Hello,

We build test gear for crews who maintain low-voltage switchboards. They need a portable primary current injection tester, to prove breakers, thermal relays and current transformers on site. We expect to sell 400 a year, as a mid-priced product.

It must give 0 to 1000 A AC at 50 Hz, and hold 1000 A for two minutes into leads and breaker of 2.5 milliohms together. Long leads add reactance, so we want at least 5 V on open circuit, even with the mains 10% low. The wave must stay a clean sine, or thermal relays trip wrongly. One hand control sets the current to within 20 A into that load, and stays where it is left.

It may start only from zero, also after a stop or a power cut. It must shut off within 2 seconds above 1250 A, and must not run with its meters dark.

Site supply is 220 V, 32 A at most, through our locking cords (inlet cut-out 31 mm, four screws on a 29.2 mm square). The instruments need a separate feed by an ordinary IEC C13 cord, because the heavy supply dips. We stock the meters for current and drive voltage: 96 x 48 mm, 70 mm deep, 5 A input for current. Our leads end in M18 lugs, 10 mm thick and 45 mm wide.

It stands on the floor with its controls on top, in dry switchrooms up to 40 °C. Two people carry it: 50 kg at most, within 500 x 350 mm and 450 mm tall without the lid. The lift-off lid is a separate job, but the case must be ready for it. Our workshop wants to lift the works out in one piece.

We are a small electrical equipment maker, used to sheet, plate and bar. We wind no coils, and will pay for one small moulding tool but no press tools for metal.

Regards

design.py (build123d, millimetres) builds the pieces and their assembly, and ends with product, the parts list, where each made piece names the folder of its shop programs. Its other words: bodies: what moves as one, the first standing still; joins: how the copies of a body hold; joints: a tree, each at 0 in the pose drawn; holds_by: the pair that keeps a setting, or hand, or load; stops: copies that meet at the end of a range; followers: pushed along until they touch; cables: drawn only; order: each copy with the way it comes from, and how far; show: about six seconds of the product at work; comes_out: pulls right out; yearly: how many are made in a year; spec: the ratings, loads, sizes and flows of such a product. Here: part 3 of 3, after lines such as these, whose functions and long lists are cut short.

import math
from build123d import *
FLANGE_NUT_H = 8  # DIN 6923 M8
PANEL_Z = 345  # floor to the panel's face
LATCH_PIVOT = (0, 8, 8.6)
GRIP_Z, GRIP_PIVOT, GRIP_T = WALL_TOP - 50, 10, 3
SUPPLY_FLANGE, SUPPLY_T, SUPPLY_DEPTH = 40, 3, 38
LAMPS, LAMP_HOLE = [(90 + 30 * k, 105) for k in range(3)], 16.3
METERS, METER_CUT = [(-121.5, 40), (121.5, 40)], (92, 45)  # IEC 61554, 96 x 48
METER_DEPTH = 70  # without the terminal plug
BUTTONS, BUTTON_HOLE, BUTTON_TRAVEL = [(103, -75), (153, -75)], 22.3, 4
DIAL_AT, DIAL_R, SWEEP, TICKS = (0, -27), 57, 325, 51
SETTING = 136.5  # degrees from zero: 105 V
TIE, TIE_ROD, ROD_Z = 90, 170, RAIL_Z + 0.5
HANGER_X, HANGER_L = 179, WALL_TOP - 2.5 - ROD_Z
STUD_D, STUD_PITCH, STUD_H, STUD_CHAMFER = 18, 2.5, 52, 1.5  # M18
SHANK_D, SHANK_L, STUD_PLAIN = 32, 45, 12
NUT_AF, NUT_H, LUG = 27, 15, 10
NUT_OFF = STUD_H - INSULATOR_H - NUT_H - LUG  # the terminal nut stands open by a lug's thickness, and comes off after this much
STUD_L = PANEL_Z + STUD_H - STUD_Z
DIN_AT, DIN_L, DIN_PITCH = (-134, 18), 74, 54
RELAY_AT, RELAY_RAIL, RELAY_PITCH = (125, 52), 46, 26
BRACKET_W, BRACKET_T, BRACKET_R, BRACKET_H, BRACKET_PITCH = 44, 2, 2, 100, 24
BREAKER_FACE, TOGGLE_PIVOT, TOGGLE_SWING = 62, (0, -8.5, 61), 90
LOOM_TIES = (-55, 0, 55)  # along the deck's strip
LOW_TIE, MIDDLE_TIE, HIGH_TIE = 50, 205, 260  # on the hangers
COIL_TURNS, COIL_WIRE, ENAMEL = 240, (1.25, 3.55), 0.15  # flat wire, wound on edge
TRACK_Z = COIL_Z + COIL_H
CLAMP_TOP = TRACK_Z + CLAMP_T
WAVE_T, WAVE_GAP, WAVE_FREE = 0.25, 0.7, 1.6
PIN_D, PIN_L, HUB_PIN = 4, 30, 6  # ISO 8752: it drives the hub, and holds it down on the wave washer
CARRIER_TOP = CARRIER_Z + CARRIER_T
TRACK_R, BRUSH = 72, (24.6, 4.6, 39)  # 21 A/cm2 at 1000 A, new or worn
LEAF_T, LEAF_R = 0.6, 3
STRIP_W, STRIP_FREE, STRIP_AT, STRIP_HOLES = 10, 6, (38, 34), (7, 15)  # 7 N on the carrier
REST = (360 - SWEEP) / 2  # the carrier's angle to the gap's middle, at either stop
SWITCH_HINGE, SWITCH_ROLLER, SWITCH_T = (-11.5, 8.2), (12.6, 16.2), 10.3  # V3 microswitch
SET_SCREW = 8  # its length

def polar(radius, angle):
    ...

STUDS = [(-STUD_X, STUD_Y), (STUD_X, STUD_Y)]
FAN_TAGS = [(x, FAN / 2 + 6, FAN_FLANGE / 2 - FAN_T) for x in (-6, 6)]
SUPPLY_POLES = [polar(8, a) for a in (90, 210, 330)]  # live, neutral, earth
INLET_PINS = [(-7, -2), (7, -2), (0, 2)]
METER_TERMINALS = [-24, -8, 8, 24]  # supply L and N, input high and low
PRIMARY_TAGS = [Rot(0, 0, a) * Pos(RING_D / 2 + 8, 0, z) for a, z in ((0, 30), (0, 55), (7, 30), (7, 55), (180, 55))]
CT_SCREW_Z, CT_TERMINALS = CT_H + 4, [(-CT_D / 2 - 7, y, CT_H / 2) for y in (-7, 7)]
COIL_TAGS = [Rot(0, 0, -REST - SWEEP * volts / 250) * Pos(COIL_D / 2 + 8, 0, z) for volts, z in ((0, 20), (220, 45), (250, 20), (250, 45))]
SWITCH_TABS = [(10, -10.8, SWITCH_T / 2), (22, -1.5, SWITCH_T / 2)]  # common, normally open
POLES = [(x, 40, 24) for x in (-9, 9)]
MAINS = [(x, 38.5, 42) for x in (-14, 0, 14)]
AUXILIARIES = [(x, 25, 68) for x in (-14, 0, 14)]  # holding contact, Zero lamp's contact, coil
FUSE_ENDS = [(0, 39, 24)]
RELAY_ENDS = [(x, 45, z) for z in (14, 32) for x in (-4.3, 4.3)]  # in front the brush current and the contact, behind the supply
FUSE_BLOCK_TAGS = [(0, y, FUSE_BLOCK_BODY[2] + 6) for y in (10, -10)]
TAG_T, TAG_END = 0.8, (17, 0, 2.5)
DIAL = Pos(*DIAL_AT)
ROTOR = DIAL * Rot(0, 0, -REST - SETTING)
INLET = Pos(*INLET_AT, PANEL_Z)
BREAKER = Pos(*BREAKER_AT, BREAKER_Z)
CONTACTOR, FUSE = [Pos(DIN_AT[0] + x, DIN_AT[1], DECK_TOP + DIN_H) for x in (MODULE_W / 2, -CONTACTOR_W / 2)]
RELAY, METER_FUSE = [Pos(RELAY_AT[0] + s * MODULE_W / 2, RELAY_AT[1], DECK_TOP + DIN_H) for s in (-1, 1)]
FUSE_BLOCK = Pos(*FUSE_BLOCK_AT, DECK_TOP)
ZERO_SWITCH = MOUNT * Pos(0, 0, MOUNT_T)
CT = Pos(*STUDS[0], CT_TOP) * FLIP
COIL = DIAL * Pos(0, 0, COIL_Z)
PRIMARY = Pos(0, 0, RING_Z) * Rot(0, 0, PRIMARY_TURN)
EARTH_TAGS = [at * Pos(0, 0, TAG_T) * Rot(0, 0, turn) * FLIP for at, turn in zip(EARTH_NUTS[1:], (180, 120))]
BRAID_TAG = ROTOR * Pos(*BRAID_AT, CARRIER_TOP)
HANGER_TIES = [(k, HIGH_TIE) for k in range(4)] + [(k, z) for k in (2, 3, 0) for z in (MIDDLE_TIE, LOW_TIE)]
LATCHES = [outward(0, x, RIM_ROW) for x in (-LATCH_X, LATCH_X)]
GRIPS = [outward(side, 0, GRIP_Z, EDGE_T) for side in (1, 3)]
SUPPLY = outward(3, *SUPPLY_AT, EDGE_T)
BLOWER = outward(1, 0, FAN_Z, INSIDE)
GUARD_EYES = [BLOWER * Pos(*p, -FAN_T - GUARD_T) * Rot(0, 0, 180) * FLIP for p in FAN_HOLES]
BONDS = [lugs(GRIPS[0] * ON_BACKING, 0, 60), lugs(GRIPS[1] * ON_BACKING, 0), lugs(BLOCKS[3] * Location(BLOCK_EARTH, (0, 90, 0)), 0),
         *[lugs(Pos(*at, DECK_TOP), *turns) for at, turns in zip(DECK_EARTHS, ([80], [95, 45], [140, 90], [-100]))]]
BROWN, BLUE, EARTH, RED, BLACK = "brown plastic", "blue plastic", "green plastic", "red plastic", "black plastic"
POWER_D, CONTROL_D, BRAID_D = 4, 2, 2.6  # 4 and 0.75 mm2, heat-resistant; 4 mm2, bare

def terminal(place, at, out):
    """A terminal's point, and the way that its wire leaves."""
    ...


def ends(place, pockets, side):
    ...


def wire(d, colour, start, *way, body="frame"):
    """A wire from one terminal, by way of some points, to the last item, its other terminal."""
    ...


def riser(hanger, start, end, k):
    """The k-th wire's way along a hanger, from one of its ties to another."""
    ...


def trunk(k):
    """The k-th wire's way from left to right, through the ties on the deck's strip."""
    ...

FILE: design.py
def from_supply(k):
    """A loop of slack beside the end wall, from the 32 A inlet to the lowest tie."""
    x = -146 - 5 * k
    return [(x, -26, 140 - 6 * k), (x, 30, 108 - 4 * k), (x, 54, 68), (x, 24, 38), (x - 8, -50, 38), (x - 14, -74, 42)]


def to_lamps(k):
    return [(104, 104 + k, 198), (158, 100 + k, 192), *riser(3, MIDDLE_TIE, HIGH_TIE, k)]

def from_buttons(k):
    return [*riser(1, HIGH_TIE, HIGH_TIE, k), (164, -60, 222 + 2 * k), (164, 66, 216 + 2 * k)]


def to_contactor(k):
    return [*from_buttons(k), *riser(3, MIDDLE_TIE, MIDDLE_TIE, k), (158, 102 + k, 188), (104, 106 + k, 194), *trunk(8 + k)[::-1]]


BELOW = (0, 0, -1)
INLET_L, INLET_N, INLET_E = [terminal(INLET, (x, y, -24), BELOW) for x, y in INLET_PINS]
SUPPLY_L, SUPPLY_N, SUPPLY_E = [terminal(SUPPLY, (*p, 2 - SUPPLY_DEPTH), BELOW) for p in SUPPLY_POLES]
BLOCK_IN, BLOCK_OUT = [terminal(FUSE_BLOCK, at, (0, 0, 1)) for at in FUSE_BLOCK_TAGS]
POST_IN, POST_OUT, GUARD_BOND, BRAID_END = [terminal(at, TAG_END, (1, 0, 0)) for at in (*EARTH_TAGS, GUARD_EYES[-1], BRAID_TAG)]
RIGHT_BOND, GUARD_FEED, LEFT_BOND, FRAME_BOND, DECK_IN, SCREEN_FEED, RIGHT_FEED, LEFT_FEED, FRAME_FEED, SUPPLY_BOND = [
    terminal(at, TAG_END, (1, 0, 0)) for stack in BONDS for at in stack]
TAKE_OFF = terminal(DIAL * Pos(*STRIP_AT, CLAMP_TOP), (-2, -2, LEAF_T), (1, -1, 1))
FAN_L, FAN_N = [terminal(BLOWER, at, (0, 1, 0)) for at in FAN_TAGS]

BREAKER_IN, BREAKER_OUT = ends(BREAKER, POLES, 1), ends(BREAKER, POLES, -1)
LINE, LOAD = ends(CONTACTOR, MAINS, -1), ends(CONTACTOR, MAINS, 1)
(HOLD_IN, READY_IN, COIL_OUT), (HOLD_OUT, READY_OUT, COIL_IN) = ends(CONTACTOR, AUXILIARIES, -1), ends(CONTACTOR, AUXILIARIES, 1)
FUSE_IN, FUSE_OUT, METER_FUSE_IN, METER_FUSE_OUT = [ends(at, FUSE_ENDS, side)[0] for at in (FUSE, METER_FUSE) for side in (-1, 1)]
RELAY_IN, RELAY_OUT, TRIP_IN, TRIP_OUT, RELAY_L, RELAY_N = ends(RELAY, RELAY_ENDS, -1) + ends(RELAY, RELAY_ENDS[:2], 1)
COMMON, TAP, *COIL_CUT_OUT = [terminal(COIL * at, (0, 0, 0), (1, 0, 0)) for at in COIL_TAGS]
START, FINISH, *RING_CUT_OUT, SCREEN = [terminal(PRIMARY * at, (0, 0, 0), (1, 0, 0)) for at in PRIMARY_TAGS]
ZERO_IN, ZERO_OUT = [terminal(ZERO_SWITCH, at, (1, 0, 0)) for at in SWITCH_TABS]
AMMETER, VOLTMETER = [[terminal(Pos(*at, PANEL_Z), (x, 16, -METER_DEPTH - 5), (0, 1, 0)) for x in METER_TERMINALS] for at in METERS]
RUN_LAMP, ZERO_LAMP, POWER_LAMP = [[terminal(Pos(*at, PANEL_Z), (x, 0, -31), BELOW) for x in (-4.5, 4.5)] for at in LAMPS]
RUN, STOP = [[terminal(Pos(*at, PANEL_Z), (10, y, -50), BELOW) for y in (-14, 14)] for at in BUTTONS]
CT_OUT = [terminal(CT, at, (-1, 0, 0)) for at in CT_TERMINALS]
BRUSH_LEAD = terminal(ROTOR, (TRACK_R + 8, 0, TRACK_Z + BRUSH[2]), (0, 0, 1))
BRAID_LOOP = [tuple((ROTOR * Pos(TRACK_R + x, y, CARRIER_TOP + z)).position) for x, y, z in ((8, 5, 11), (5, 11, 5))]

# Panel and chassis are wired as one, out of the case, with no slack. The eight wires to the case pass the lowest ties,
# so that they reach while the chassis stands on two bars across its rim, and stay far below the brush arm
HARNESS = [
    # earth: both inlets, post and panel, deck, the primary's screen, the case's frame, side handles, fan guard
    wire(POWER_D, EARTH, INLET_E, (-128, 110, 311), (-112, 106, 329), POST_IN),
    wire(POWER_D, EARTH, POST_OUT, (-102, 123, 315), (-152, 110, 285), *riser(2, HIGH_TIE, MIDDLE_TIE, 2), (-150, 102, 190), (-114, 100, 184), DECK_IN),
    wire(POWER_D, EARTH, SUPPLY_E, *from_supply(2), *riser(0, LOW_TIE, LOW_TIE, 7)[::-1], (-166, -86, 150), (-163, -74, 178), SUPPLY_BOND),
    wire(POWER_D, EARTH, SCREEN_FEED, (-135, 97, 170), (-116, 73, 116), SCREEN),
    wire(POWER_D, EARTH, FRAME_FEED, (-163, 96, 172), *riser(2, LOW_TIE, LOW_TIE, 2), (-164, 104, 44), (-177, 110, 110), (-177, 110, 280), FRAME_BOND),
    wire(POWER_D, EARTH, LEFT_FEED, (-174, 83, 168), *riser(2, LOW_TIE, LOW_TIE, 0), (-166, 72, 40), (-178, 20, 110), (-179, -46, 220), LEFT_BOND),
    wire(POWER_D, EARTH, RIGHT_FEED, (-114, 88, 194), *trunk(4), (104, 108, 202), (160, 98, 218), *riser(3, MIDDLE_TIE, LOW_TIE, 0), (168, 72, 40),
         (178, 68, 110), (179, 62, 200), RIGHT_BOND),
    wire(POWER_D, EARTH, GUARD_FEED, (172, 24, 234), (156, 18, 185), (148, 24, 165), GUARD_BOND),
    # 32 A inlet, breaker, contactor, regulator, overcurrent relay, step-down primary
    wire(POWER_D, BROWN, SUPPLY_L, *from_supply(0), *riser(0, LOW_TIE, MIDDLE_TIE, 0), (-172, -68, 230), (-171, -30, 252), (-140, -22, 298), BREAKER_IN[0]),
    wire(POWER_D, BLUE, SUPPLY_N, *from_supply(1), *riser(0, LOW_TIE, MIDDLE_TIE, 2), (-169, -66, 223), (-165, -28, 248), (-120, -22, 296), BREAKER_IN[1]),
    wire(POWER_D, BROWN, BREAKER_OUT[0], (-138, -125, 305), (-162, -105, 282), *riser(0, HIGH_TIE, HIGH_TIE, 0), (-163, -60, 238), (-143, -34, 230), LINE[0]),
    wire(POWER_D, BLUE, BREAKER_OUT[1], (-120, -126, 298), (-146, -122, 284), (-158, -103, 274), *riser(0, HIGH_TIE, HIGH_TIE, 5), (-156, -58, 232), (-130, -36, 226), LINE[1]),
    wire(POWER_D, BROWN, LOAD[0], (-132, 70, 224), *trunk(1), (76, 84, 208), (65, 71, 226), TAP),
    wire(POWER_D, BLUE, LOAD[1], (-118, 68, 222), *trunk(0), (80, 74, 194), (94, 45, 190), (104, -20, 188), (112, -56, 196), COMMON),
    wire(POWER_D, BLUE, COMMON, (114, -66, 192), (118, -72, 130), FINISH),
    wire(POWER_D, BROWN, TAKE_OFF, (46, -7, 286), (55, -19, 284.5), (67, -19.5, 284.5), (80, -16.5, 284.5), (95, -17, 285), (110, -16, 255), (112, -8, 208), RELAY_IN),
    wire(POWER_D, BROWN, RELAY_OUT, (122, -10, 192), (128, -54, 140), (118, -73, 94), START),
    wire(BRAID_D, "copper", BRUSH_LEAD, *BRAID_LOOP, BRAID_END, body="rotor"),
    # the C14 feeds only the meters and the relay, through a fuse of its own; it shares nothing but earth with the 32 A inlet
    wire(CONTROL_D, BROWN, INLET_L, (-154, 98, 298), *riser(2, HIGH_TIE, HIGH_TIE, 0), (-156, 82, 240), (-96, 72, 224), BLOCK_IN),
    wire(CONTROL_D, BROWN, BLOCK_OUT, (-92, 60, 230), (-140, 74, 254), AMMETER[0]),
    wire(CONTROL_D, BROWN, BLOCK_OUT, (-93, 54, 213), *trunk(2), (102, 107, 200), RELAY_L),
    wire(CONTROL_D, BROWN, RELAY_L, *to_lamps(0)[1:], (150, 80, 274), (104, 72, 272), VOLTMETER[0]),
    wire(CONTROL_D, BLUE, INLET_N, (-131, 96, 296), (-130, 72, 274), AMMETER[1]),
    wire(CONTROL_D, BLUE, AMMETER[1], (-124, 76, 254), *trunk(3), (104, 110, 200), (118, 108, 200), RELAY_N),
    wire(CONTROL_D, BLUE, RELAY_N, *to_lamps(1)[1:], (152, 82, 271), (120, 72, 270), VOLTMETER[1]),
    # fused supply of controls, lamps and fan, from the breaker
    wire(POWER_D, BROWN, LINE[0], (-149, -31, 220), FUSE_IN),
    wire(CONTROL_D, RED, FUSE_OUT, (-148, 72, 211), *trunk(10), *to_lamps(6), (156, 96, 284), (144, 103, 297), POWER_LAMP[0]),
    wire(CONTROL_D, RED, POWER_LAMP[0], (152, 100, 292), *riser(3, HIGH_TIE, HIGH_TIE, 5), *from_buttons(5)[::-1], (165, -66, 281), STOP[1]),
    wire(CONTROL_D, RED, STOP[1], (163, -68, 279), *from_buttons(2), *riser(3, MIDDLE_TIE, LOW_TIE, 4),
         (152, 94, 44), (112, 112, 50), (130, 100, 110), (160, 68, 160), (156, 40, 186),
         (154, 0, 190), FAN_L),
    wire(CONTROL_D, BLUE, LINE[1], (-121, -28, 240), (-113, -18, 253), COIL_OUT),
    wire(CONTROL_D, BLUE, COIL_OUT, (-104, -14, 251), (-98, 10, 248), (-100, 58, 240), *trunk(11), *to_lamps(7), (158, 80, 272), (147, 70, 270), VOLTMETER[3]),
    wire(CONTROL_D, BLUE, VOLTMETER[3], (148, 76, 280), (154, 102, 298), POWER_LAMP[1]),
    wire(CONTROL_D, BLUE, POWER_LAMP[1], (140, 114, 299), ZERO_LAMP[1]),
    wire(CONTROL_D, BLUE, ZERO_LAMP[1], (110, 114, 299), RUN_LAMP[1]),
    wire(CONTROL_D, BLUE, RUN_LAMP[1], (104, 106, 292), (160, 96, 278), *riser(3, HIGH_TIE, LOW_TIE, 5),
         (158, 106, 46), (110, 118, 54), (130, 106, 114), (164, 68, 160), (158, 42, 184),
         (154, 14, 186), FAN_N),
    # Stop, both thermal cut-outs, the relay's contact, zero switch, Run and coil in series; the holding contact bridges zero switch and Run
    wire(CONTROL_D, RED, STOP[0], (166, -89, 279), *riser(1, HIGH_TIE, HIGH_TIE, 3), (148, -76, 200), (126, -60, 98), RING_CUT_OUT[0]),
    wire(CONTROL_D, RED, RING_CUT_OUT[1], (120, -54, 122), (118, -32, 175), (108, -4, 196), COIL_CUT_OUT[0]),
    wire(CONTROL_D, RED, COIL_CUT_OUT[1], (103, 3, 226), (109, -2, 221), TRIP_IN),
    wire(CONTROL_D, RED, TRIP_OUT, (120, -8, 226), (110, -32, 272), (95, -37, 283.5), (80, -37, 283.5), (67, -35.5, 283.5), (55, -37, 286), (45, -51, 291), ZERO_IN),
    wire(CONTROL_D, RED, ZERO_OUT, (46, -39, 290), (56, -35, 286), (67, -35.5, 286), (80, -37, 286), (95, -38, 286), (110, -52, 282), RUN[1]),
    wire(CONTROL_D, RED, RUN[0], (126, -89, 278), (160, -90, 274), *to_contactor(0), (-122, 72, 238), (-138, 58, 252), HOLD_OUT),
    wire(CONTROL_D, RED, HOLD_OUT, (-125, 54, 258), COIL_IN),
    wire(CONTROL_D, RED, TRIP_OUT, (116, -4, 236), (101, 14, 240), (94, 60, 214), *trunk(5)[::-1], (-97, 40, 236), (-100, -14, 246), (-132, -20, 254), HOLD_IN),
    wire(CONTROL_D, RED, COIL_IN, (-108, 62, 248), *trunk(6), *to_lamps(2), (155, 98, 280), (92, 105, 292), RUN_LAMP[0]),
    wire(CONTROL_D, RED, RUN[1], (126, -66, 276), (160, -84, 274), *to_contactor(1), (-95, 40, 232), (-101, -10, 243), (-120, -20, 252), READY_IN),
    wire(CONTROL_D, RED, READY_OUT, (-122, 64, 248), *trunk(7), *to_lamps(3), (155, 100, 283), (121, 105, 295), ZERO_LAMP[0]),
    # measuring: the voltmeter reads between a fuse of its own and its neutral
    wire(CONTROL_D, BLACK, CT_OUT[0], (-100, 86, 296), (-111, 70, 274), AMMETER[2]),
    wire(CONTROL_D, BLACK, CT_OUT[1], (-90, 74, 290), AMMETER[3]),
    wire(POWER_D, BROWN, RELAY_OUT, (128, -4, 205), METER_FUSE_IN),
    wire(CONTROL_D, BROWN, METER_FUSE_OUT, (140, 102, 206), *to_lamps(4)[1:], (154, 84, 269), (134, 72, 269), VOLTMETER[2]),
]


# ---- Product

def made(name, material, finish, **more):
    return {name: {"folder": name.lower().replace(" ", "_").replace("-", "_"), "material": material, "finish": finish, **more}}


def bought(what, finish, *names, **more):
    return {name: {"bought": what, "finish": finish, **more} for name in names}


def thread(male, d, pitch, z0, z1):
    return [{"male": male, "d": d, "pitch": pitch, "from": [0, 0, z0], "to": [0, 0, z1]}]


def lock_washer(d, name):
    return bought(f"spring lock washer M{d}, DIN 127 B", ZINC, name, material="spring steel")


def lamp_unit(name, colour, lens):
    what = f"LED signal lamp 16 mm, {colour}, 230 V AC 20 mA"
    return (bought(what, "black plastic", f"{name} lamp", material="pa6", grams=7, threads=thread(True, 16, 1, 0, -23))
            | bought(what, f"{lens} plastic", f"{name} lamp lens", material="pc")
            | bought(what, "black plastic", f"{name} lamp nut", material="pa6", threads=thread(False, 16, 1, 0, -8)))


def meter_unit(name, signal):
    what = f"digital AC {name.lower()} 96 x 48, {METER_DEPTH} deep, plug-in terminals, {signal} input, supply 220 V 3 W"
    return (bought(what, "#e6e6e0 plastic", name, material="ABS V0", grams=140) | bought(what, "#e6e6e0 plastic", f"{name} clamp", material="ABS V0")
            | bought(what, "#14130f plastic", f"{name} window", material="pc") | bought(what, "#6c727c plastic", f"{name} keys", material="pc"))


def button_unit(name, contact, cap):
    what = f"push button 22 mm, spring return, {contact}, 10 A"
    return (bought(what, "aluminium", f"{name} button barrel", material="pa66", grams=12, threads=thread(True, 22, 1.5, -1, -14))
            | bought(what, f"{cap} plastic", f"{name} button", material="pc")
            | bought(what, "grey plastic", f"{name} button nut", material="pa66", threads=thread(False, 22, 1.5, 0, -5))
            | bought(what, "grey plastic", f"{name} button contact block", material="pa66", grams=19))


def n(name, *numbers):
    return [f"{name}-{k}" for k in numbers]


def first(name, count, start=1):
    return n(name, *range(start, start + count))


def put(names, way=(0, 0, 1), travel=60):
    return {"put": names, "from": list(way), "travel": travel}


def place(at, point=(0, 0, 0)):
    return list((at * Pos(*point)).position)


ALUMINIUM, PLYWOOD, ZINC, PHENOLIC = "aluminium 6063-T6", "plywood", "zinc steel", "phenolic laminate"
OUT = [(0, -1, 0), (1, 0, 0), (0, 1, 0), (-1, 0, 0)]
DIAGONAL = [(-1, -1, 0), (1, -1, 0), (1, 1, 0), (-1, 1, 0)]
KEY_WAY, PIN_WAY = [(*polar(-1, a - REST - SETTING), 0) for a in (0, 90)]
MICROSWITCH = "roller-lever microswitch, V3 size, 5 A 250 V"
RING = ("wound ring for variable autotransformer 6 kVA, 220 V in, 0-250 V 24 A out, {} turns of {} x {} wire on edge, one layer outside and two in the bore, "
        "ground track, with thermal cut-out 110 C").format(COIL_TURNS, *COIL_WIRE)
TOROID = "toroidal core with primary winding, 6 kVA, 250 V 24 A, 167 turns of two 1.8 wires, with earth screen, 4 kV wrap, cast bore and thermal cut-out 110 C"
MCB = "miniature circuit breaker, 2 poles, C32, 230 V, for 35 mm rail"
C14 = "mains inlet IEC 60320 C14, 10 A 250 V, flange 50 x 22"
POWERCON = "locking mains inlet 2P+E, 32 A 250 V, powerCON 32 A type, flange 40 x 40, screw terminals to 6 mm2"
EARTH_POST = "earth binding post 4 mm, M5 stud, 25 A"
HANDLE = "sprung folding case handle 124 x 80, 60 kg"
LATCH = "case latch 45 x 30, chrome steel"
COOLER = "fan 120 x 120 x 38, plastic frame, 230 V 6 W, 150 m3/h"

PIECES = {
    **made("Floor", PLYWOOD, "black paint"), **made("Front wall", PLYWOOD, "black paint"),
    **made("Back wall", PLYWOOD, "black paint"), **made("End wall", PLYWOOD, "black paint"), **made("Fan wall", PLYWOOD, "black paint"),
    **made("Long edge", ALUMINIUM, "aluminium"), **made("End edge", ALUMINIUM, "aluminium"), **made("Upright edge", ALUMINIUM, "aluminium"),
    **made("Front rim", ALUMINIUM, "aluminium"), **made("Back rim", ALUMINIUM, "aluminium"), **made("End rim", ALUMINIUM, "aluminium"),
    **made("Corner block", "aluminium 6061-T6", "aluminium"), **made("Backing plate", "aluminium 5052-H32", "aluminium"),
    **made("Panel", "aluminium 5052-H32", "#cdd0d0 paint"), **made("Panel handle", "aluminium 6061-T6", "aluminium"),
    **made("Knob", "bakelite", "#1c1a1d plastic"), **made("Knob insert", "brass C360", "brass"),
    **made("Output stud", "brass C360", "brass", threads=thread(True, STUD_D, STUD_PITCH, SHANK_L + STUD_PLAIN, STUD_L)),
    **made("Insulator", "PA6", "#e4e6ea plastic"), **made("Back insulator", "PA6", "#e4e6ea plastic"),
    **made("Stud shim", "PC", "clear"), **made("Key plate", PHENOLIC, "#6b3a1e plastic"), **made("Bore sleeve", PHENOLIC, "#6b3a1e plastic"),
    **made("Rail", "aluminium 6061-T6", "aluminium"), **made("Bearer", "aluminium 6061-T6", "aluminium"), **made("Deck", "aluminium 5052-H32", "aluminium"),
    **made("Breaker bracket", "galvanised steel DX51D", ZINC), **made("Switch plate", "mild steel S235", ZINC),
    **made("Low spacer", ALUMINIUM, "aluminium"), **made("Long spacer", ALUMINIUM, "aluminium"), **made("Top spacer", ALUMINIUM, "aluminium"),
    **made("Cheek", PHENOLIC, "#6b3a1e plastic"), **made("Pad", "foam", "black rubber"),  # silicone sponge
    **made("Post", "copper", "tin"), **made("Turn bar", "copper", "tin"), **made("Short link", "copper", "tin"), **made("Long link", "copper", "tin"),
    **made("Coil seat", PHENOLIC, "#6b3a1e plastic"), **made("Coil clamp", PHENOLIC, "#6b3a1e plastic"), **made("Hub", PHENOLIC, "#6b3a1e plastic"),
    **made("Shaft", "stainless steel 303", "stainless steel"), **made("Carrier", "brass C260", "brass"), **made("Brush holder", "brass C260", "brass"),
    **made("Brush spring", "stainless spring steel 301", "stainless steel", flexible=True),
    **made("Take-off strip", "phosphor bronze", "bronze", flexible=True), **made("Stop buffer", "rubber EPDM", "black rubber"),
    **made("Stop sleeve", "stainless steel 304", "stainless steel"),

    **bought("case corner brace 48 x 42, chrome steel", "chrome", "Corner brace", material="steel"),
    **bought("case corner cap 48, chrome steel", "chrome", "Corner cap", material="steel"),
    **bought("lift-off case hinge 40, pin leaf, chrome steel", "chrome", "Hinge half", material="steel"),
    **bought(LATCH, "chrome", "Latch base", "Latch lever", material="steel"),
    **bought(HANDLE, "black paint", "Side handle plate", "Side handle bail", material="steel", grams=140),
    **bought("blind rivet ISO 15977 4 x 16, aluminium", "aluminium", "Edge rivet", "Floor rivet", "Corner rivet", "Fitting rivet", material="aluminium", set=True),
    **bought("rubber foot 30 x 12 with steel washer, screw hole M5, 21 kg", "black rubber", "Foot", material="rubber"),
    **bought(TOROID, "#b9773a plastic", "Primary ring", material="steel and copper", grams=17200),
    **bought(RING, "black plastic", "Regulator core", material="silicon steel", grams=10050),
    **bought(RING, "copper", "Regulator winding", material="copper", grams=2400),
    **bought("self-adhesive glass-cloth insulating tape, class F", "#e8e2cc plastic", "Bar tape", material="glass cloth", grams=9),
    **bought("carbon brush {} x {} x {} with braid, electrographite".format(*BRUSH), "black", "Brush", material="carbon graphite", grams=8),
    **bought("current transformer 1000/5 A, ring, bore 32", "black plastic", "Current transformer", material="pc", grams=220,
             threads=[{"male": False, "d": 4, "pitch": 0.7, "from": [0, -24, CT_SCREW_Z], "to": [0, -SHANK_D / 2, CT_SCREW_Z]}]),
    **bought("contactor 32 A AC-1, 3 poles + 1 NO + 1 NC, coil 220 V, for 35 mm rail", "dark grey plastic", "Contactor", material="pa66", grams=350),
    **bought("overcurrent relay 3-30 A, set to 27 A and 1 s, self-resetting, 1 contact that opens on overcurrent or loss of its 220 V supply, for 35 mm rail",
             "white plastic", "Overcurrent relay", material="pa66", grams=70),
    **bought("fuse holder 10 x 38 with 2 A fuse, for 35 mm rail", "white plastic", "Fuse holder", material="pa66", grams=60),
    **bought("covered fuse block 5 x 20 with 1 A ceramic fuse, 250 V", "black plastic", "Fuse block", material="pa66", grams=8),
    **bought("end stop 5 wide, for 35 mm rail", "grey plastic", "End stop", material="pa66"),
    **bought(COOLER, "black plastic", "Fan", material="pbt", grams=220), **bought(COOLER, "black plastic", "Fan impeller", material="pbt", grams=90),
    **bought("wire guard for a 120 fan", "chrome", "Fan guard", material="steel"),
    **bought("cable tie 100 x 3.6, heat-stabilised", "black plastic", "Cable tie", "Deck tie", "Hanger tie", material="pa66"),
    **bought(f"DIN rail TH35-7.5, {DIN_L} long", ZINC, "Contactor rail", material="steel"),
    **bought(f"DIN rail TH35-7.5, {RELAY_RAIL} long", ZINC, "Relay rail", material="steel"),
    **bought(f"DIN rail TH35-7.5, {BRACKET_W} long", ZINC, "Breaker rail", material="steel"),
    **bought(MCB, "#ecece6 plastic", "Breaker", material="pa66", grams=200), **bought(MCB, "#d8101e plastic", "Breaker toggle", material="pa66"),
    **bought(MICROSWITCH, "black plastic", "Zero switch", material="pbt", grams=6),
    **bought(MICROSWITCH, "stainless steel", "Zero switch lever", material="stainless steel 304", grams=0.8),
    **bought(C14, "black plastic", "Mains inlet", material="pa6", grams=9), **bought(C14, "nickel", "Inlet pin", "Inlet earth pin", material="brass"),
    **bought(POWERCON, "black plastic", "Power inlet", material="pa66", grams=45),
    **bought(EARTH_POST, "#4a4632 paint", "Earth post", material="brass", threads=thread(True, 5, 0.8, 0, -20)),
    **bought(EARTH_POST, "black plastic", "Earth post cap", material="pa6"),
    **lamp_unit("Run", "green", "#089a48"), **lamp_unit("Zero", "amber", "#f59208"), **lamp_unit("Power", "red", "#cc0a10"),
    **meter_unit("Ammeter", "5 A"), **meter_unit("Voltmeter", "500 V"),
    **button_unit("Run", "1 NO", "#067a44"), **button_unit("Stop", "1 NC", "#b00818"),
    **bought("flanged plain bush 10 x 12 x 10, flange 18, plastic", "dark grey plastic", "Bush", material="filled pa6 with solid lubricant"),
    **bought("hexagon nut DIN 934 M18, brass", "brass", "Lock nut", "Terminal nut", material="brass", threads=thread(False, STUD_D, STUD_PITCH, 0, NUT_H)),
    **bought("conical spring washer M10, DIN 6796", ZINC, "Spring washer", material="spring steel"),

    **bought("flange nut M8, smooth, class 8, zinc plated, DIN 6923", ZINC, "Tie nut", "Hanger nut", material="steel", threads=thread(False, 8, 1.25, 0, FLANGE_NUT_H)),
    **bought(f"ROD M8x{TIE_ROD}", ZINC, "Tie rod"), **bought(f"ROD M8x{HANGER_L:.0f}", ZINC, "Hanger"),
    **bought(f"slotted spring pin ISO 8752 {PIN_D} x {PIN_L}, heavy duty", "blackened steel", "Hub pin", material="spring steel"),
    **lock_washer(4, "Terminal washer"), **lock_washer(3, "Braid washer"),
    **bought("large washer ISO 7093 M6, 6.4 x 18 x 1.6", ZINC, "Chassis washer", material="steel"),
    **bought("crimp ring terminal M3, 4 mm2", "tin", "Braid terminal", material="copper, tinned"),
    **bought("crimp ring terminal M4, 4 mm2", "tin", "Ring terminal", "Guard terminal", material="copper, tinned"),
    **bought("crimp ring terminal M5, 4 mm2", "tin", "Earth terminal", material="copper, tinned"),
    **bought("countersunk cross-recess screw ISO 7046 M3x10", "nickel", "Inlet screw", material="steel", threads=thread(True, 3, 0.5, -1.7, -10)),
    **bought("ISO7045 M5x12", "nickel", "Panel screw"), **bought("ISO7045 M5x20", "blackened steel", "Side handle screw"),
    **bought("ISO7045 M5x20", ZINC, "Foot screw"), **bought("ISO7045 M4x8", ZINC, "Terminal screw", "Deck screw"),
    **bought("ISO7045 M4x10", ZINC, "Rail screw"), **bought("ISO4762 M4x35", ZINC, "Panel handle screw"), **bought("ISO7045 M4x16", ZINC, "Hub screw"),
    **bought("ISO7045 M4x20", "nickel", "Block screw"), **bought("ISO4762 M4x60", "blackened steel", "Fan screw"),
    **bought("ISO7045 M3x6", ZINC, "Braid screw"), **bought("ISO7045 M3x8", ZINC, "Strip screw"), **bought("ISO7045 M3x14", ZINC, "Switch screw"),
    **bought("ISO7045 M3x12", ZINC, "Switch plate screw"), **bought("ISO7089 M3", ZINC, "Switch washer", "Power inlet washer"),
    **bought("ISO7045 M3x16", "blackened steel", "Power inlet screw"),

    **bought("ISO4017 M10x25", ZINC, "Bar bolt"), **bought("ISO4017 M6x20", ZINC, "Chassis bolt"),
    **bought("ISO4762 M5x110", ZINC, "Coil bolt"), **bought("ISO4762 M5x35", ZINC, "Buffer screw"),  # class 8.8
    **bought(f"ISO4026 M5x{SET_SCREW}", "blackened steel", "Knob set screw"), **bought("ISO4026 M4x8", "blackened steel", "Transformer set screw"),
    **bought("ISO4032 M3", ZINC, "Inlet nut", "Power inlet nut"), **bought("ISO10511 M4", ZINC, "Rail nut", "Fan nut"), **bought("ISO4032 M5", "brass", "Earth nut"),
    **bought("ISO7089 M5", ZINC, "Coil washer", "Buffer washer"), **bought("ISO7089 M10", ZINC, "Thrust washer"),
    **bought("DIN6799 8", "blackened steel", "Shaft clip"),
    **bought(f"wave spring washer 10.5 x 18 x {WAVE_T}, free height {WAVE_FREE}, 30 N at {WAVE_GAP}", "stainless steel", "Wave washer",
             material="stainless spring steel 301", flexible=True),
}


def earth_screw(k, way):
    """The ring terminals of the k-th earth screw, its washer and itself."""
    terminals = first("Ring terminal", len(BONDS[k - 1]), 1 + sum(map(len, BONDS[:k - 1])))
    return [put([name], way, 20) for name in (*terminals, f"Terminal washer-{k}", f"Terminal screw-{k}")]


def taped(bar, k, way):
    return [{"group": f"bar {k}", "steps": [{"put": [bar]}, {"put": n("Bar tape", k), "in_place": "wound"}]}, put([f"@bar {k}"], way, 130)]


# Screws and nuts that have no spring washer or locking insert are set with thread lock
CASE_STEPS = [
    {"put": ["Floor-1"]},
    put(["Fan wall-1"], OUT[1]), put(["End wall-1"], OUT[3]), put(["Front wall-1"], OUT[0]), put(["Back wall-1"], OUT[2]),
    put(n("Long edge", 1, 2), BELOW), put(n("End edge", 1, 2), BELOW), put(first("Floor rivet", 12), BELOW, 25),
    *[put(n("Upright edge", k + 1), DIAGONAL[k]) for k in range(4)],
    *[put(first("Edge rivet", 4, 4 * k + 1), OUT[k], 25) for k in range(4)],
    put(["Front rim-1", "Back rim-1"]), put(n("End rim", 1, 2)), put(first("Corner block", 4)),
    *[put(n("Corner brace", k + 1) + n("Corner cap", k + 1), DIAGONAL[k]) for k in range(4)],
    *[put(first("Corner rivet", 8, 8 * k + 1) + first("Block screw", 2, 2 * k + 1), OUT[k], 25) for k in range(4)],
    *[put(n("Latch base", k) + n("Latch lever", k), OUT[0]) for k in (1, 2)], put(first("Fitting rivet", 4), OUT[0], 25),
    put(n("Hinge half", 1, 2), OUT[2]), put(first("Fitting rivet", 4, 5), OUT[2], 25),
    *[step for k, side in ((1, 1), (2, 3)) for step in (
        put(n("Side handle plate", k) + n("Side handle bail", k), OUT[side]), put(n("Backing plate", k), OUT[side - 2]),
        put(first("Side handle screw", 4, 4 * k - 3), OUT[side], 25), *earth_screw(k, OUT[side - 2]))],
    *earth_screw(3, OUT[0]),
    put(["Fan-1", "Fan impeller-1"], OUT[3]), put(["Fan guard-1"], OUT[3]), put(first("Fan screw", 4), OUT[1], 70),
    put(["Guard terminal-1"], OUT[3]), put(first("Fan nut", 4), OUT[3]),
    put(["Power inlet-1"], OUT[3]), put(first("Power inlet screw", 4), OUT[3], 25), put(first("Power inlet washer", 4), OUT[1]), put(first("Power inlet nut", 4), OUT[1]),
]
CLAMP_STEPS = [
    {"put": ["Coil clamp-1"]}, put(["Bush-2"]), put(["Take-off strip-1"]), put(n("Strip screw", 1, 2)),
    put(["Switch plate-1"]), put(["Zero switch-1", "Zero switch lever-1"]), put(first("Switch washer", 4)),
    put(n("Switch plate screw", 1, 2) + n("Switch screw", 1, 2)), {"put": ["Cable tie-1"], "in_place": "tied"},
    put(["Stop sleeve-1"]), put(["Stop buffer-1"]), put(["Buffer washer-1"]), put(["Buffer screw-1"]), put(["Wave washer-1"]),
    {"group": "shaft", "steps": [{"put": ["Shaft-1"]}, put(["Hub-1"], travel=100), put(["Hub pin-1"], PIN_WAY, 40)]},
    put(["@shaft"], travel=130), put(["Thrust washer-1"], BELOW, 100), put(n("Shaft clip", 1, 2), KEY_WAY, 20),
]
REGULATOR_STEPS = [
    {"put": ["Coil seat-1"]}, put(["Bush-1"]), put(["Deck-1"], BELOW), put(["Regulator core-1", "Regulator winding-1"], travel=90),
    {"group": "clamp", "steps": CLAMP_STEPS}, put(["@clamp"], travel=110), put(first("Coil washer", 3)), put(first("Coil bolt", 3), travel=120),
    {"group": "carrier", "steps": [
        {"put": ["Carrier-1"]}, put(["Brush holder-1"]), put(["Braid terminal-1"]), put(["Braid washer-1"]), put(["Braid screw-1"])]},
    put(["@carrier"], travel=120), put(["Brush-1"]), put(["Brush spring-1"], travel=90), put(first("Hub screw", 3)),
]
CHASSIS_STEPS = [
    # the step-down transformer is stacked on its rods and clamped before the bars go on
    {"put": ["Cheek-1"]}, put(first("Low spacer", 4), BELOW), put(n("Rail", 1, 2), BELOW), put(first("Tie rod", 4), travel=180),
    *[put(names, travel=160) for names in (["Pad-1"], ["Bore sleeve-1"], ["Primary ring-1"], ["Pad-2"], first("Post", 4), first("Long spacer", 4),
                                           ["Cheek-2"], first("Tie nut", 4))],
    *[step for k, side in enumerate((1, 0, 3), 1) for step in taped(f"Turn bar-{k}", k, OUT[side])],
    put(["Short link-1"]), *taped("Long link-1", 4, OUT[2]),
    put(first("Spring washer", 4), BELOW), put(first("Bar bolt", 4), BELOW), put(first("Spring washer", 4, 5)), put(first("Bar bolt", 4, 5)),
    put(first("Top spacer", 4)), {"group": "regulator", "steps": REGULATOR_STEPS},
    {"put": ["@regulator"], "path": [[0, 0, 25], [0, -250, 0]]}, put(first("Tie nut", 4, 5)),
    put(["Contactor rail-1", "Relay rail-1", "Breaker bracket-1", "Fuse block-1"]), put(first("Deck screw", 8), travel=20),
    *[step for k in (4, 5, 6, 7) for step in earth_screw(k, (0, 0, 1))],
    put(["Contactor-1", "Overcurrent relay-1"]), put(n("Fuse holder", 1, 2)), put(first("End stop", 4)),
    put(["Breaker rail-1"]), put(n("Rail screw", 1, 2)), put(n("Rail nut", 1, 2), BELOW, 10), put(["Breaker-1", "Breaker toggle-1"]),
    # the studs' bolts are tightened last, from the open back, once the lock nuts hold the studs in the panel
    put(n("Output stud", 1, 2)), put(n("Spring washer", 9, 10), BELOW, 10), put(n("Bar bolt", 9, 10), BELOW, 30),
    put(["Current transformer-1"], travel=110), put(["Transformer set screw-1"], OUT[2], 15),
    *[put(names, travel=90) for names in (["Key plate-1"], n("Back insulator", 1, 2), n("Stud shim", 1, 2))],
    *[put(first(name, 4, start), travel=330) for name, start in (("Hanger", 1), ("Hanger nut", 1), ("Hanger nut", 5))],
    put(n("Bearer", 1, 2)), put(first("Hanger nut", 4, 9)),
    {"put": first("Deck tie", len(LOOM_TIES)) + first("Hanger tie", len(HANGER_TIES)), "in_place": "tied"},
]
PANEL_STEPS = [
    {"put": ["Panel-1"]},
    put(["Mains inlet-1", *n("Inlet pin", 1, 2), "Inlet earth pin-1"]), put(n("Inlet screw", 1, 2)), put(n("Inlet nut", 1, 2), BELOW),
    put(["Earth post-1", "Earth post cap-1"]),
    *[put([name], BELOW) for name in ("Earth nut-1", "Earth terminal-1", "Earth nut-2", "Earth terminal-2", "Earth nut-3")],
    *[step for name in ("Run", "Zero", "Power") for step in (
        put([f"{name} lamp-1", f"{name} lamp lens-1"]), put([f"{name} lamp nut-1"], BELOW))],
    *[step for name in ("Ammeter", "Voltmeter") for step in (
        put([f"{name}-1", f"{name} window-1", f"{name} keys-1"], travel=90), put([f"{name} clamp-1"], BELOW, 90))],
    *[step for name in ("Run", "Stop") for step in (
        put([f"{name} button barrel-1", f"{name} button-1"]), put([f"{name} button nut-1"], BELOW), put([f"{name} button contact block-1"], BELOW))],
]
# Panel and chassis are joined on the bench, and lowered into the case by the panel handles
UNIT_STEPS = [
    *CHASSIS_STEPS, {"group": "panel", "steps": PANEL_STEPS}, put(["@panel"], travel=140),
    put(n("Panel handle", 1, 2)), put(first("Panel handle screw", 4), BELOW, 40), put(n("Insulator", 1, 2)), put(n("Lock nut", 1, 2)),
]

product = {
    "name": "Primary current injection tester",
    "yearly": 400,
    "pieces": PIECES,
    "bodies": {
        "frame": ["Floor-1"],
        # the brush slides up and down in its holder as it wears
        "rotor": ["Shaft-1", "Hub-1", "Carrier-1", "Brush holder-1", "Brush-1", "Brush spring-1", "Braid terminal-1", "Braid washer-1", "Braid screw-1",
                  "Knob-1", "Knob insert-1", "Hub pin-1", "Knob set screw-1", *first("Hub screw", 3), *first("Shaft clip", 2)],
        "impeller": ["Fan impeller-1"],
        "zero lever": ["Zero switch lever-1"], "toggle": ["Breaker toggle-1"], "run button": ["Run button-1"], "stop button": ["Stop button-1"],
        **{f"{name.lower()} {k}": n(name, k) for name in ("Terminal nut", "Latch lever", "Side handle bail") for k in (1, 2)},
    },
    "joins": [["Knob-1", "Knob insert-1", "overmould"], ["Brush holder-1", "Carrier-1", "solder"],
              ["Bush-1", "Coil seat-1", "press"], ["Bush-2", "Coil clamp-1", "press"],
              ["Hub pin-1", "Shaft-1", "press"], ["Hub pin-1", "Hub-1", "press"],
              ["Primary ring-1", "Bore sleeve-1", "glue"], ["Bore sleeve-1", "Cheek-1", "glue"],
              *[[tape, bar, "glue"] for tape, bar in zip(first("Bar tape", 4), [*first("Turn bar", 3), "Long link-1"])],
              *[[tie, "Deck-1", "tie"] for tie in first("Deck tie", len(LOOM_TIES))],
              *[[f"Hanger tie-{i}", f"Hanger-{k + 1}", "tie"] for i, (k, z) in enumerate(HANGER_TIES, 1)],
              ["Cable tie-1", "Coil clamp-1", "tie"], ["Breaker-1", "Breaker rail-1", "snap"],
              *[[name, "Relay rail-1", "snap"] for name in ("Overcurrent relay-1", "Fuse holder-2", "End stop-3", "End stop-4")],
              *[[name, "Contactor rail-1", "snap"] for name in ("Contactor-1", "Fuse holder-1", "End stop-1", "End stop-2")]],
    "joints": [
        {"name": "knob", "type": "hinge", "on": "frame", "moves": "rotor", "at": [*DIAL_AT, PANEL_Z], "axis": BELOW,
         "range": [-SETTING, SWEEP - SETTING], "holds_by": ["Wave washer-1", "Hub-1"]},
        {"name": "zero switch", "type": "hinge", "on": "frame", "moves": "zero lever", "at": place(ZERO_SWITCH, (*SWITCH_HINGE, SWITCH_T / 2)),
         "axis": BELOW, "range": [0, 11.5]},
        {"name": "fan", "type": "hinge", "on": "frame", "moves": "impeller", "at": place(BLOWER), "axis": [1, 0, 0]},
        {"name": "breaker", "type": "hinge", "on": "frame", "moves": "toggle", "at": place(BREAKER, TOGGLE_PIVOT), "axis": [1, 0, 0],
         "range": [0, TOGGLE_SWING], "holds_by": ["Breaker toggle-1", "Breaker-1"]},
        *[{"name": name, "type": "slide", "on": "frame", "moves": f"{name} button", "at": [*at, PANEL_Z], "axis": BELOW, "range": [0, BUTTON_TRAVEL]}
          for name, at in zip(("run", "stop"), BUTTONS)],
        *[{"name": f"terminal {k}", "type": "screw", "on": "frame", "moves": f"terminal nut {k}", "at": [*at, PANEL_Z], "axis": BELOW,
           "pitch": STUD_PITCH, "range": [-360 * NUT_OFF / STUD_PITCH, 360 * LUG / STUD_PITCH], "comes_out": True} for k, at in enumerate(STUDS, 1)],
        # with the lid on, a latch is held shut past its centre
        *[{"name": f"latch {k}", "type": "hinge", "on": "frame", "moves": f"latch lever {k}", "at": place(at, LATCH_PIVOT), "axis": [-1, 0, 0],
           "range": [0, 80], "holds_by": "hand"} for k, at in enumerate(LATCHES, 1)],
        # a spring in the plate folds the bail down
        *[{"name": f"side handle {k}", "type": "hinge", "on": "frame", "moves": f"side handle bail {k}", "at": place(at, (0, 0, GRIP_PIVOT)),
           "axis": [0, 2 * k - 3, 0], "range": [0, 90], "holds_by": "hand"} for k, at in enumerate(GRIPS, 1)],
    ],
    "stops": [{"joint": "knob", "at": at, "between": ["Carrier-1", "Stop buffer-1"]} for at in (-SETTING, SWEEP - SETTING)],
    "followers": [{"joint": "zero switch", "between": ["Zero switch lever-1", "Hub-1"], "toward": -1}],
    "cables": HARNESS,
    "order": [
        *CASE_STEPS, {"group": "unit", "steps": UNIT_STEPS}, put(["@unit"], travel=340),
        *[put(first(name, 4), BELOW) for name in ("Chassis washer", "Chassis bolt", "Foot", "Foot screw")],
        put(first("Panel screw", 4)), put(n("Terminal nut", 1, 2)),
        # knob and insert come from the mould as one
        {"group": "knob", "steps": [{"put": ["Knob-1"]}, put(["Knob insert-1"], BELOW, 30)]}, put(["@knob"]), put(["Knob set screw-1"], KEY_WAY, 45),
    ],
    "show": [
        {"move": {"breaker": TOGGLE_SWING}, "seconds": 0.3}, {"move": {"knob": -SETTING}, "seconds": 1}, {"move": {"breaker": 0}, "seconds": 0.3},
        {"move": {"run": BUTTON_TRAVEL}, "seconds": 0.3}, {"move": {"run": 0}, "light": True, "seconds": 0.3},
        {"move": {"knob": SWEEP - SETTING, "fan": 1440}, "light": True, "seconds": 2}, {"move": {"knob": -SETTING}, "light": True, "seconds": 1.4},
        {"move": {"stop": BUTTON_TRAVEL}, "seconds": 0.3}, {"move": {"stop": 0}, "light": False, "seconds": 0.3},
    ],
    # 3 kVA is 1000 A at 3 V, for tests of some minutes; 6 V is on open circuit. Over 1125 A the relay drops the contactor.
    # Input: 32 A at most by the power inlet and the C32 breaker; 1 A at most by the C14, for the meters and the relay
    "spec": {"volts": 220, "watts": 3000, "mates": [["Output stud-1", "M18"], ["Output stud-2", "M18"]],
             "loads": [{"joint": "knob", "newton_metres": 6}, {"on": "Panel handle-1", "newtons": 500, "way": [0, 0, 1]}]},
}
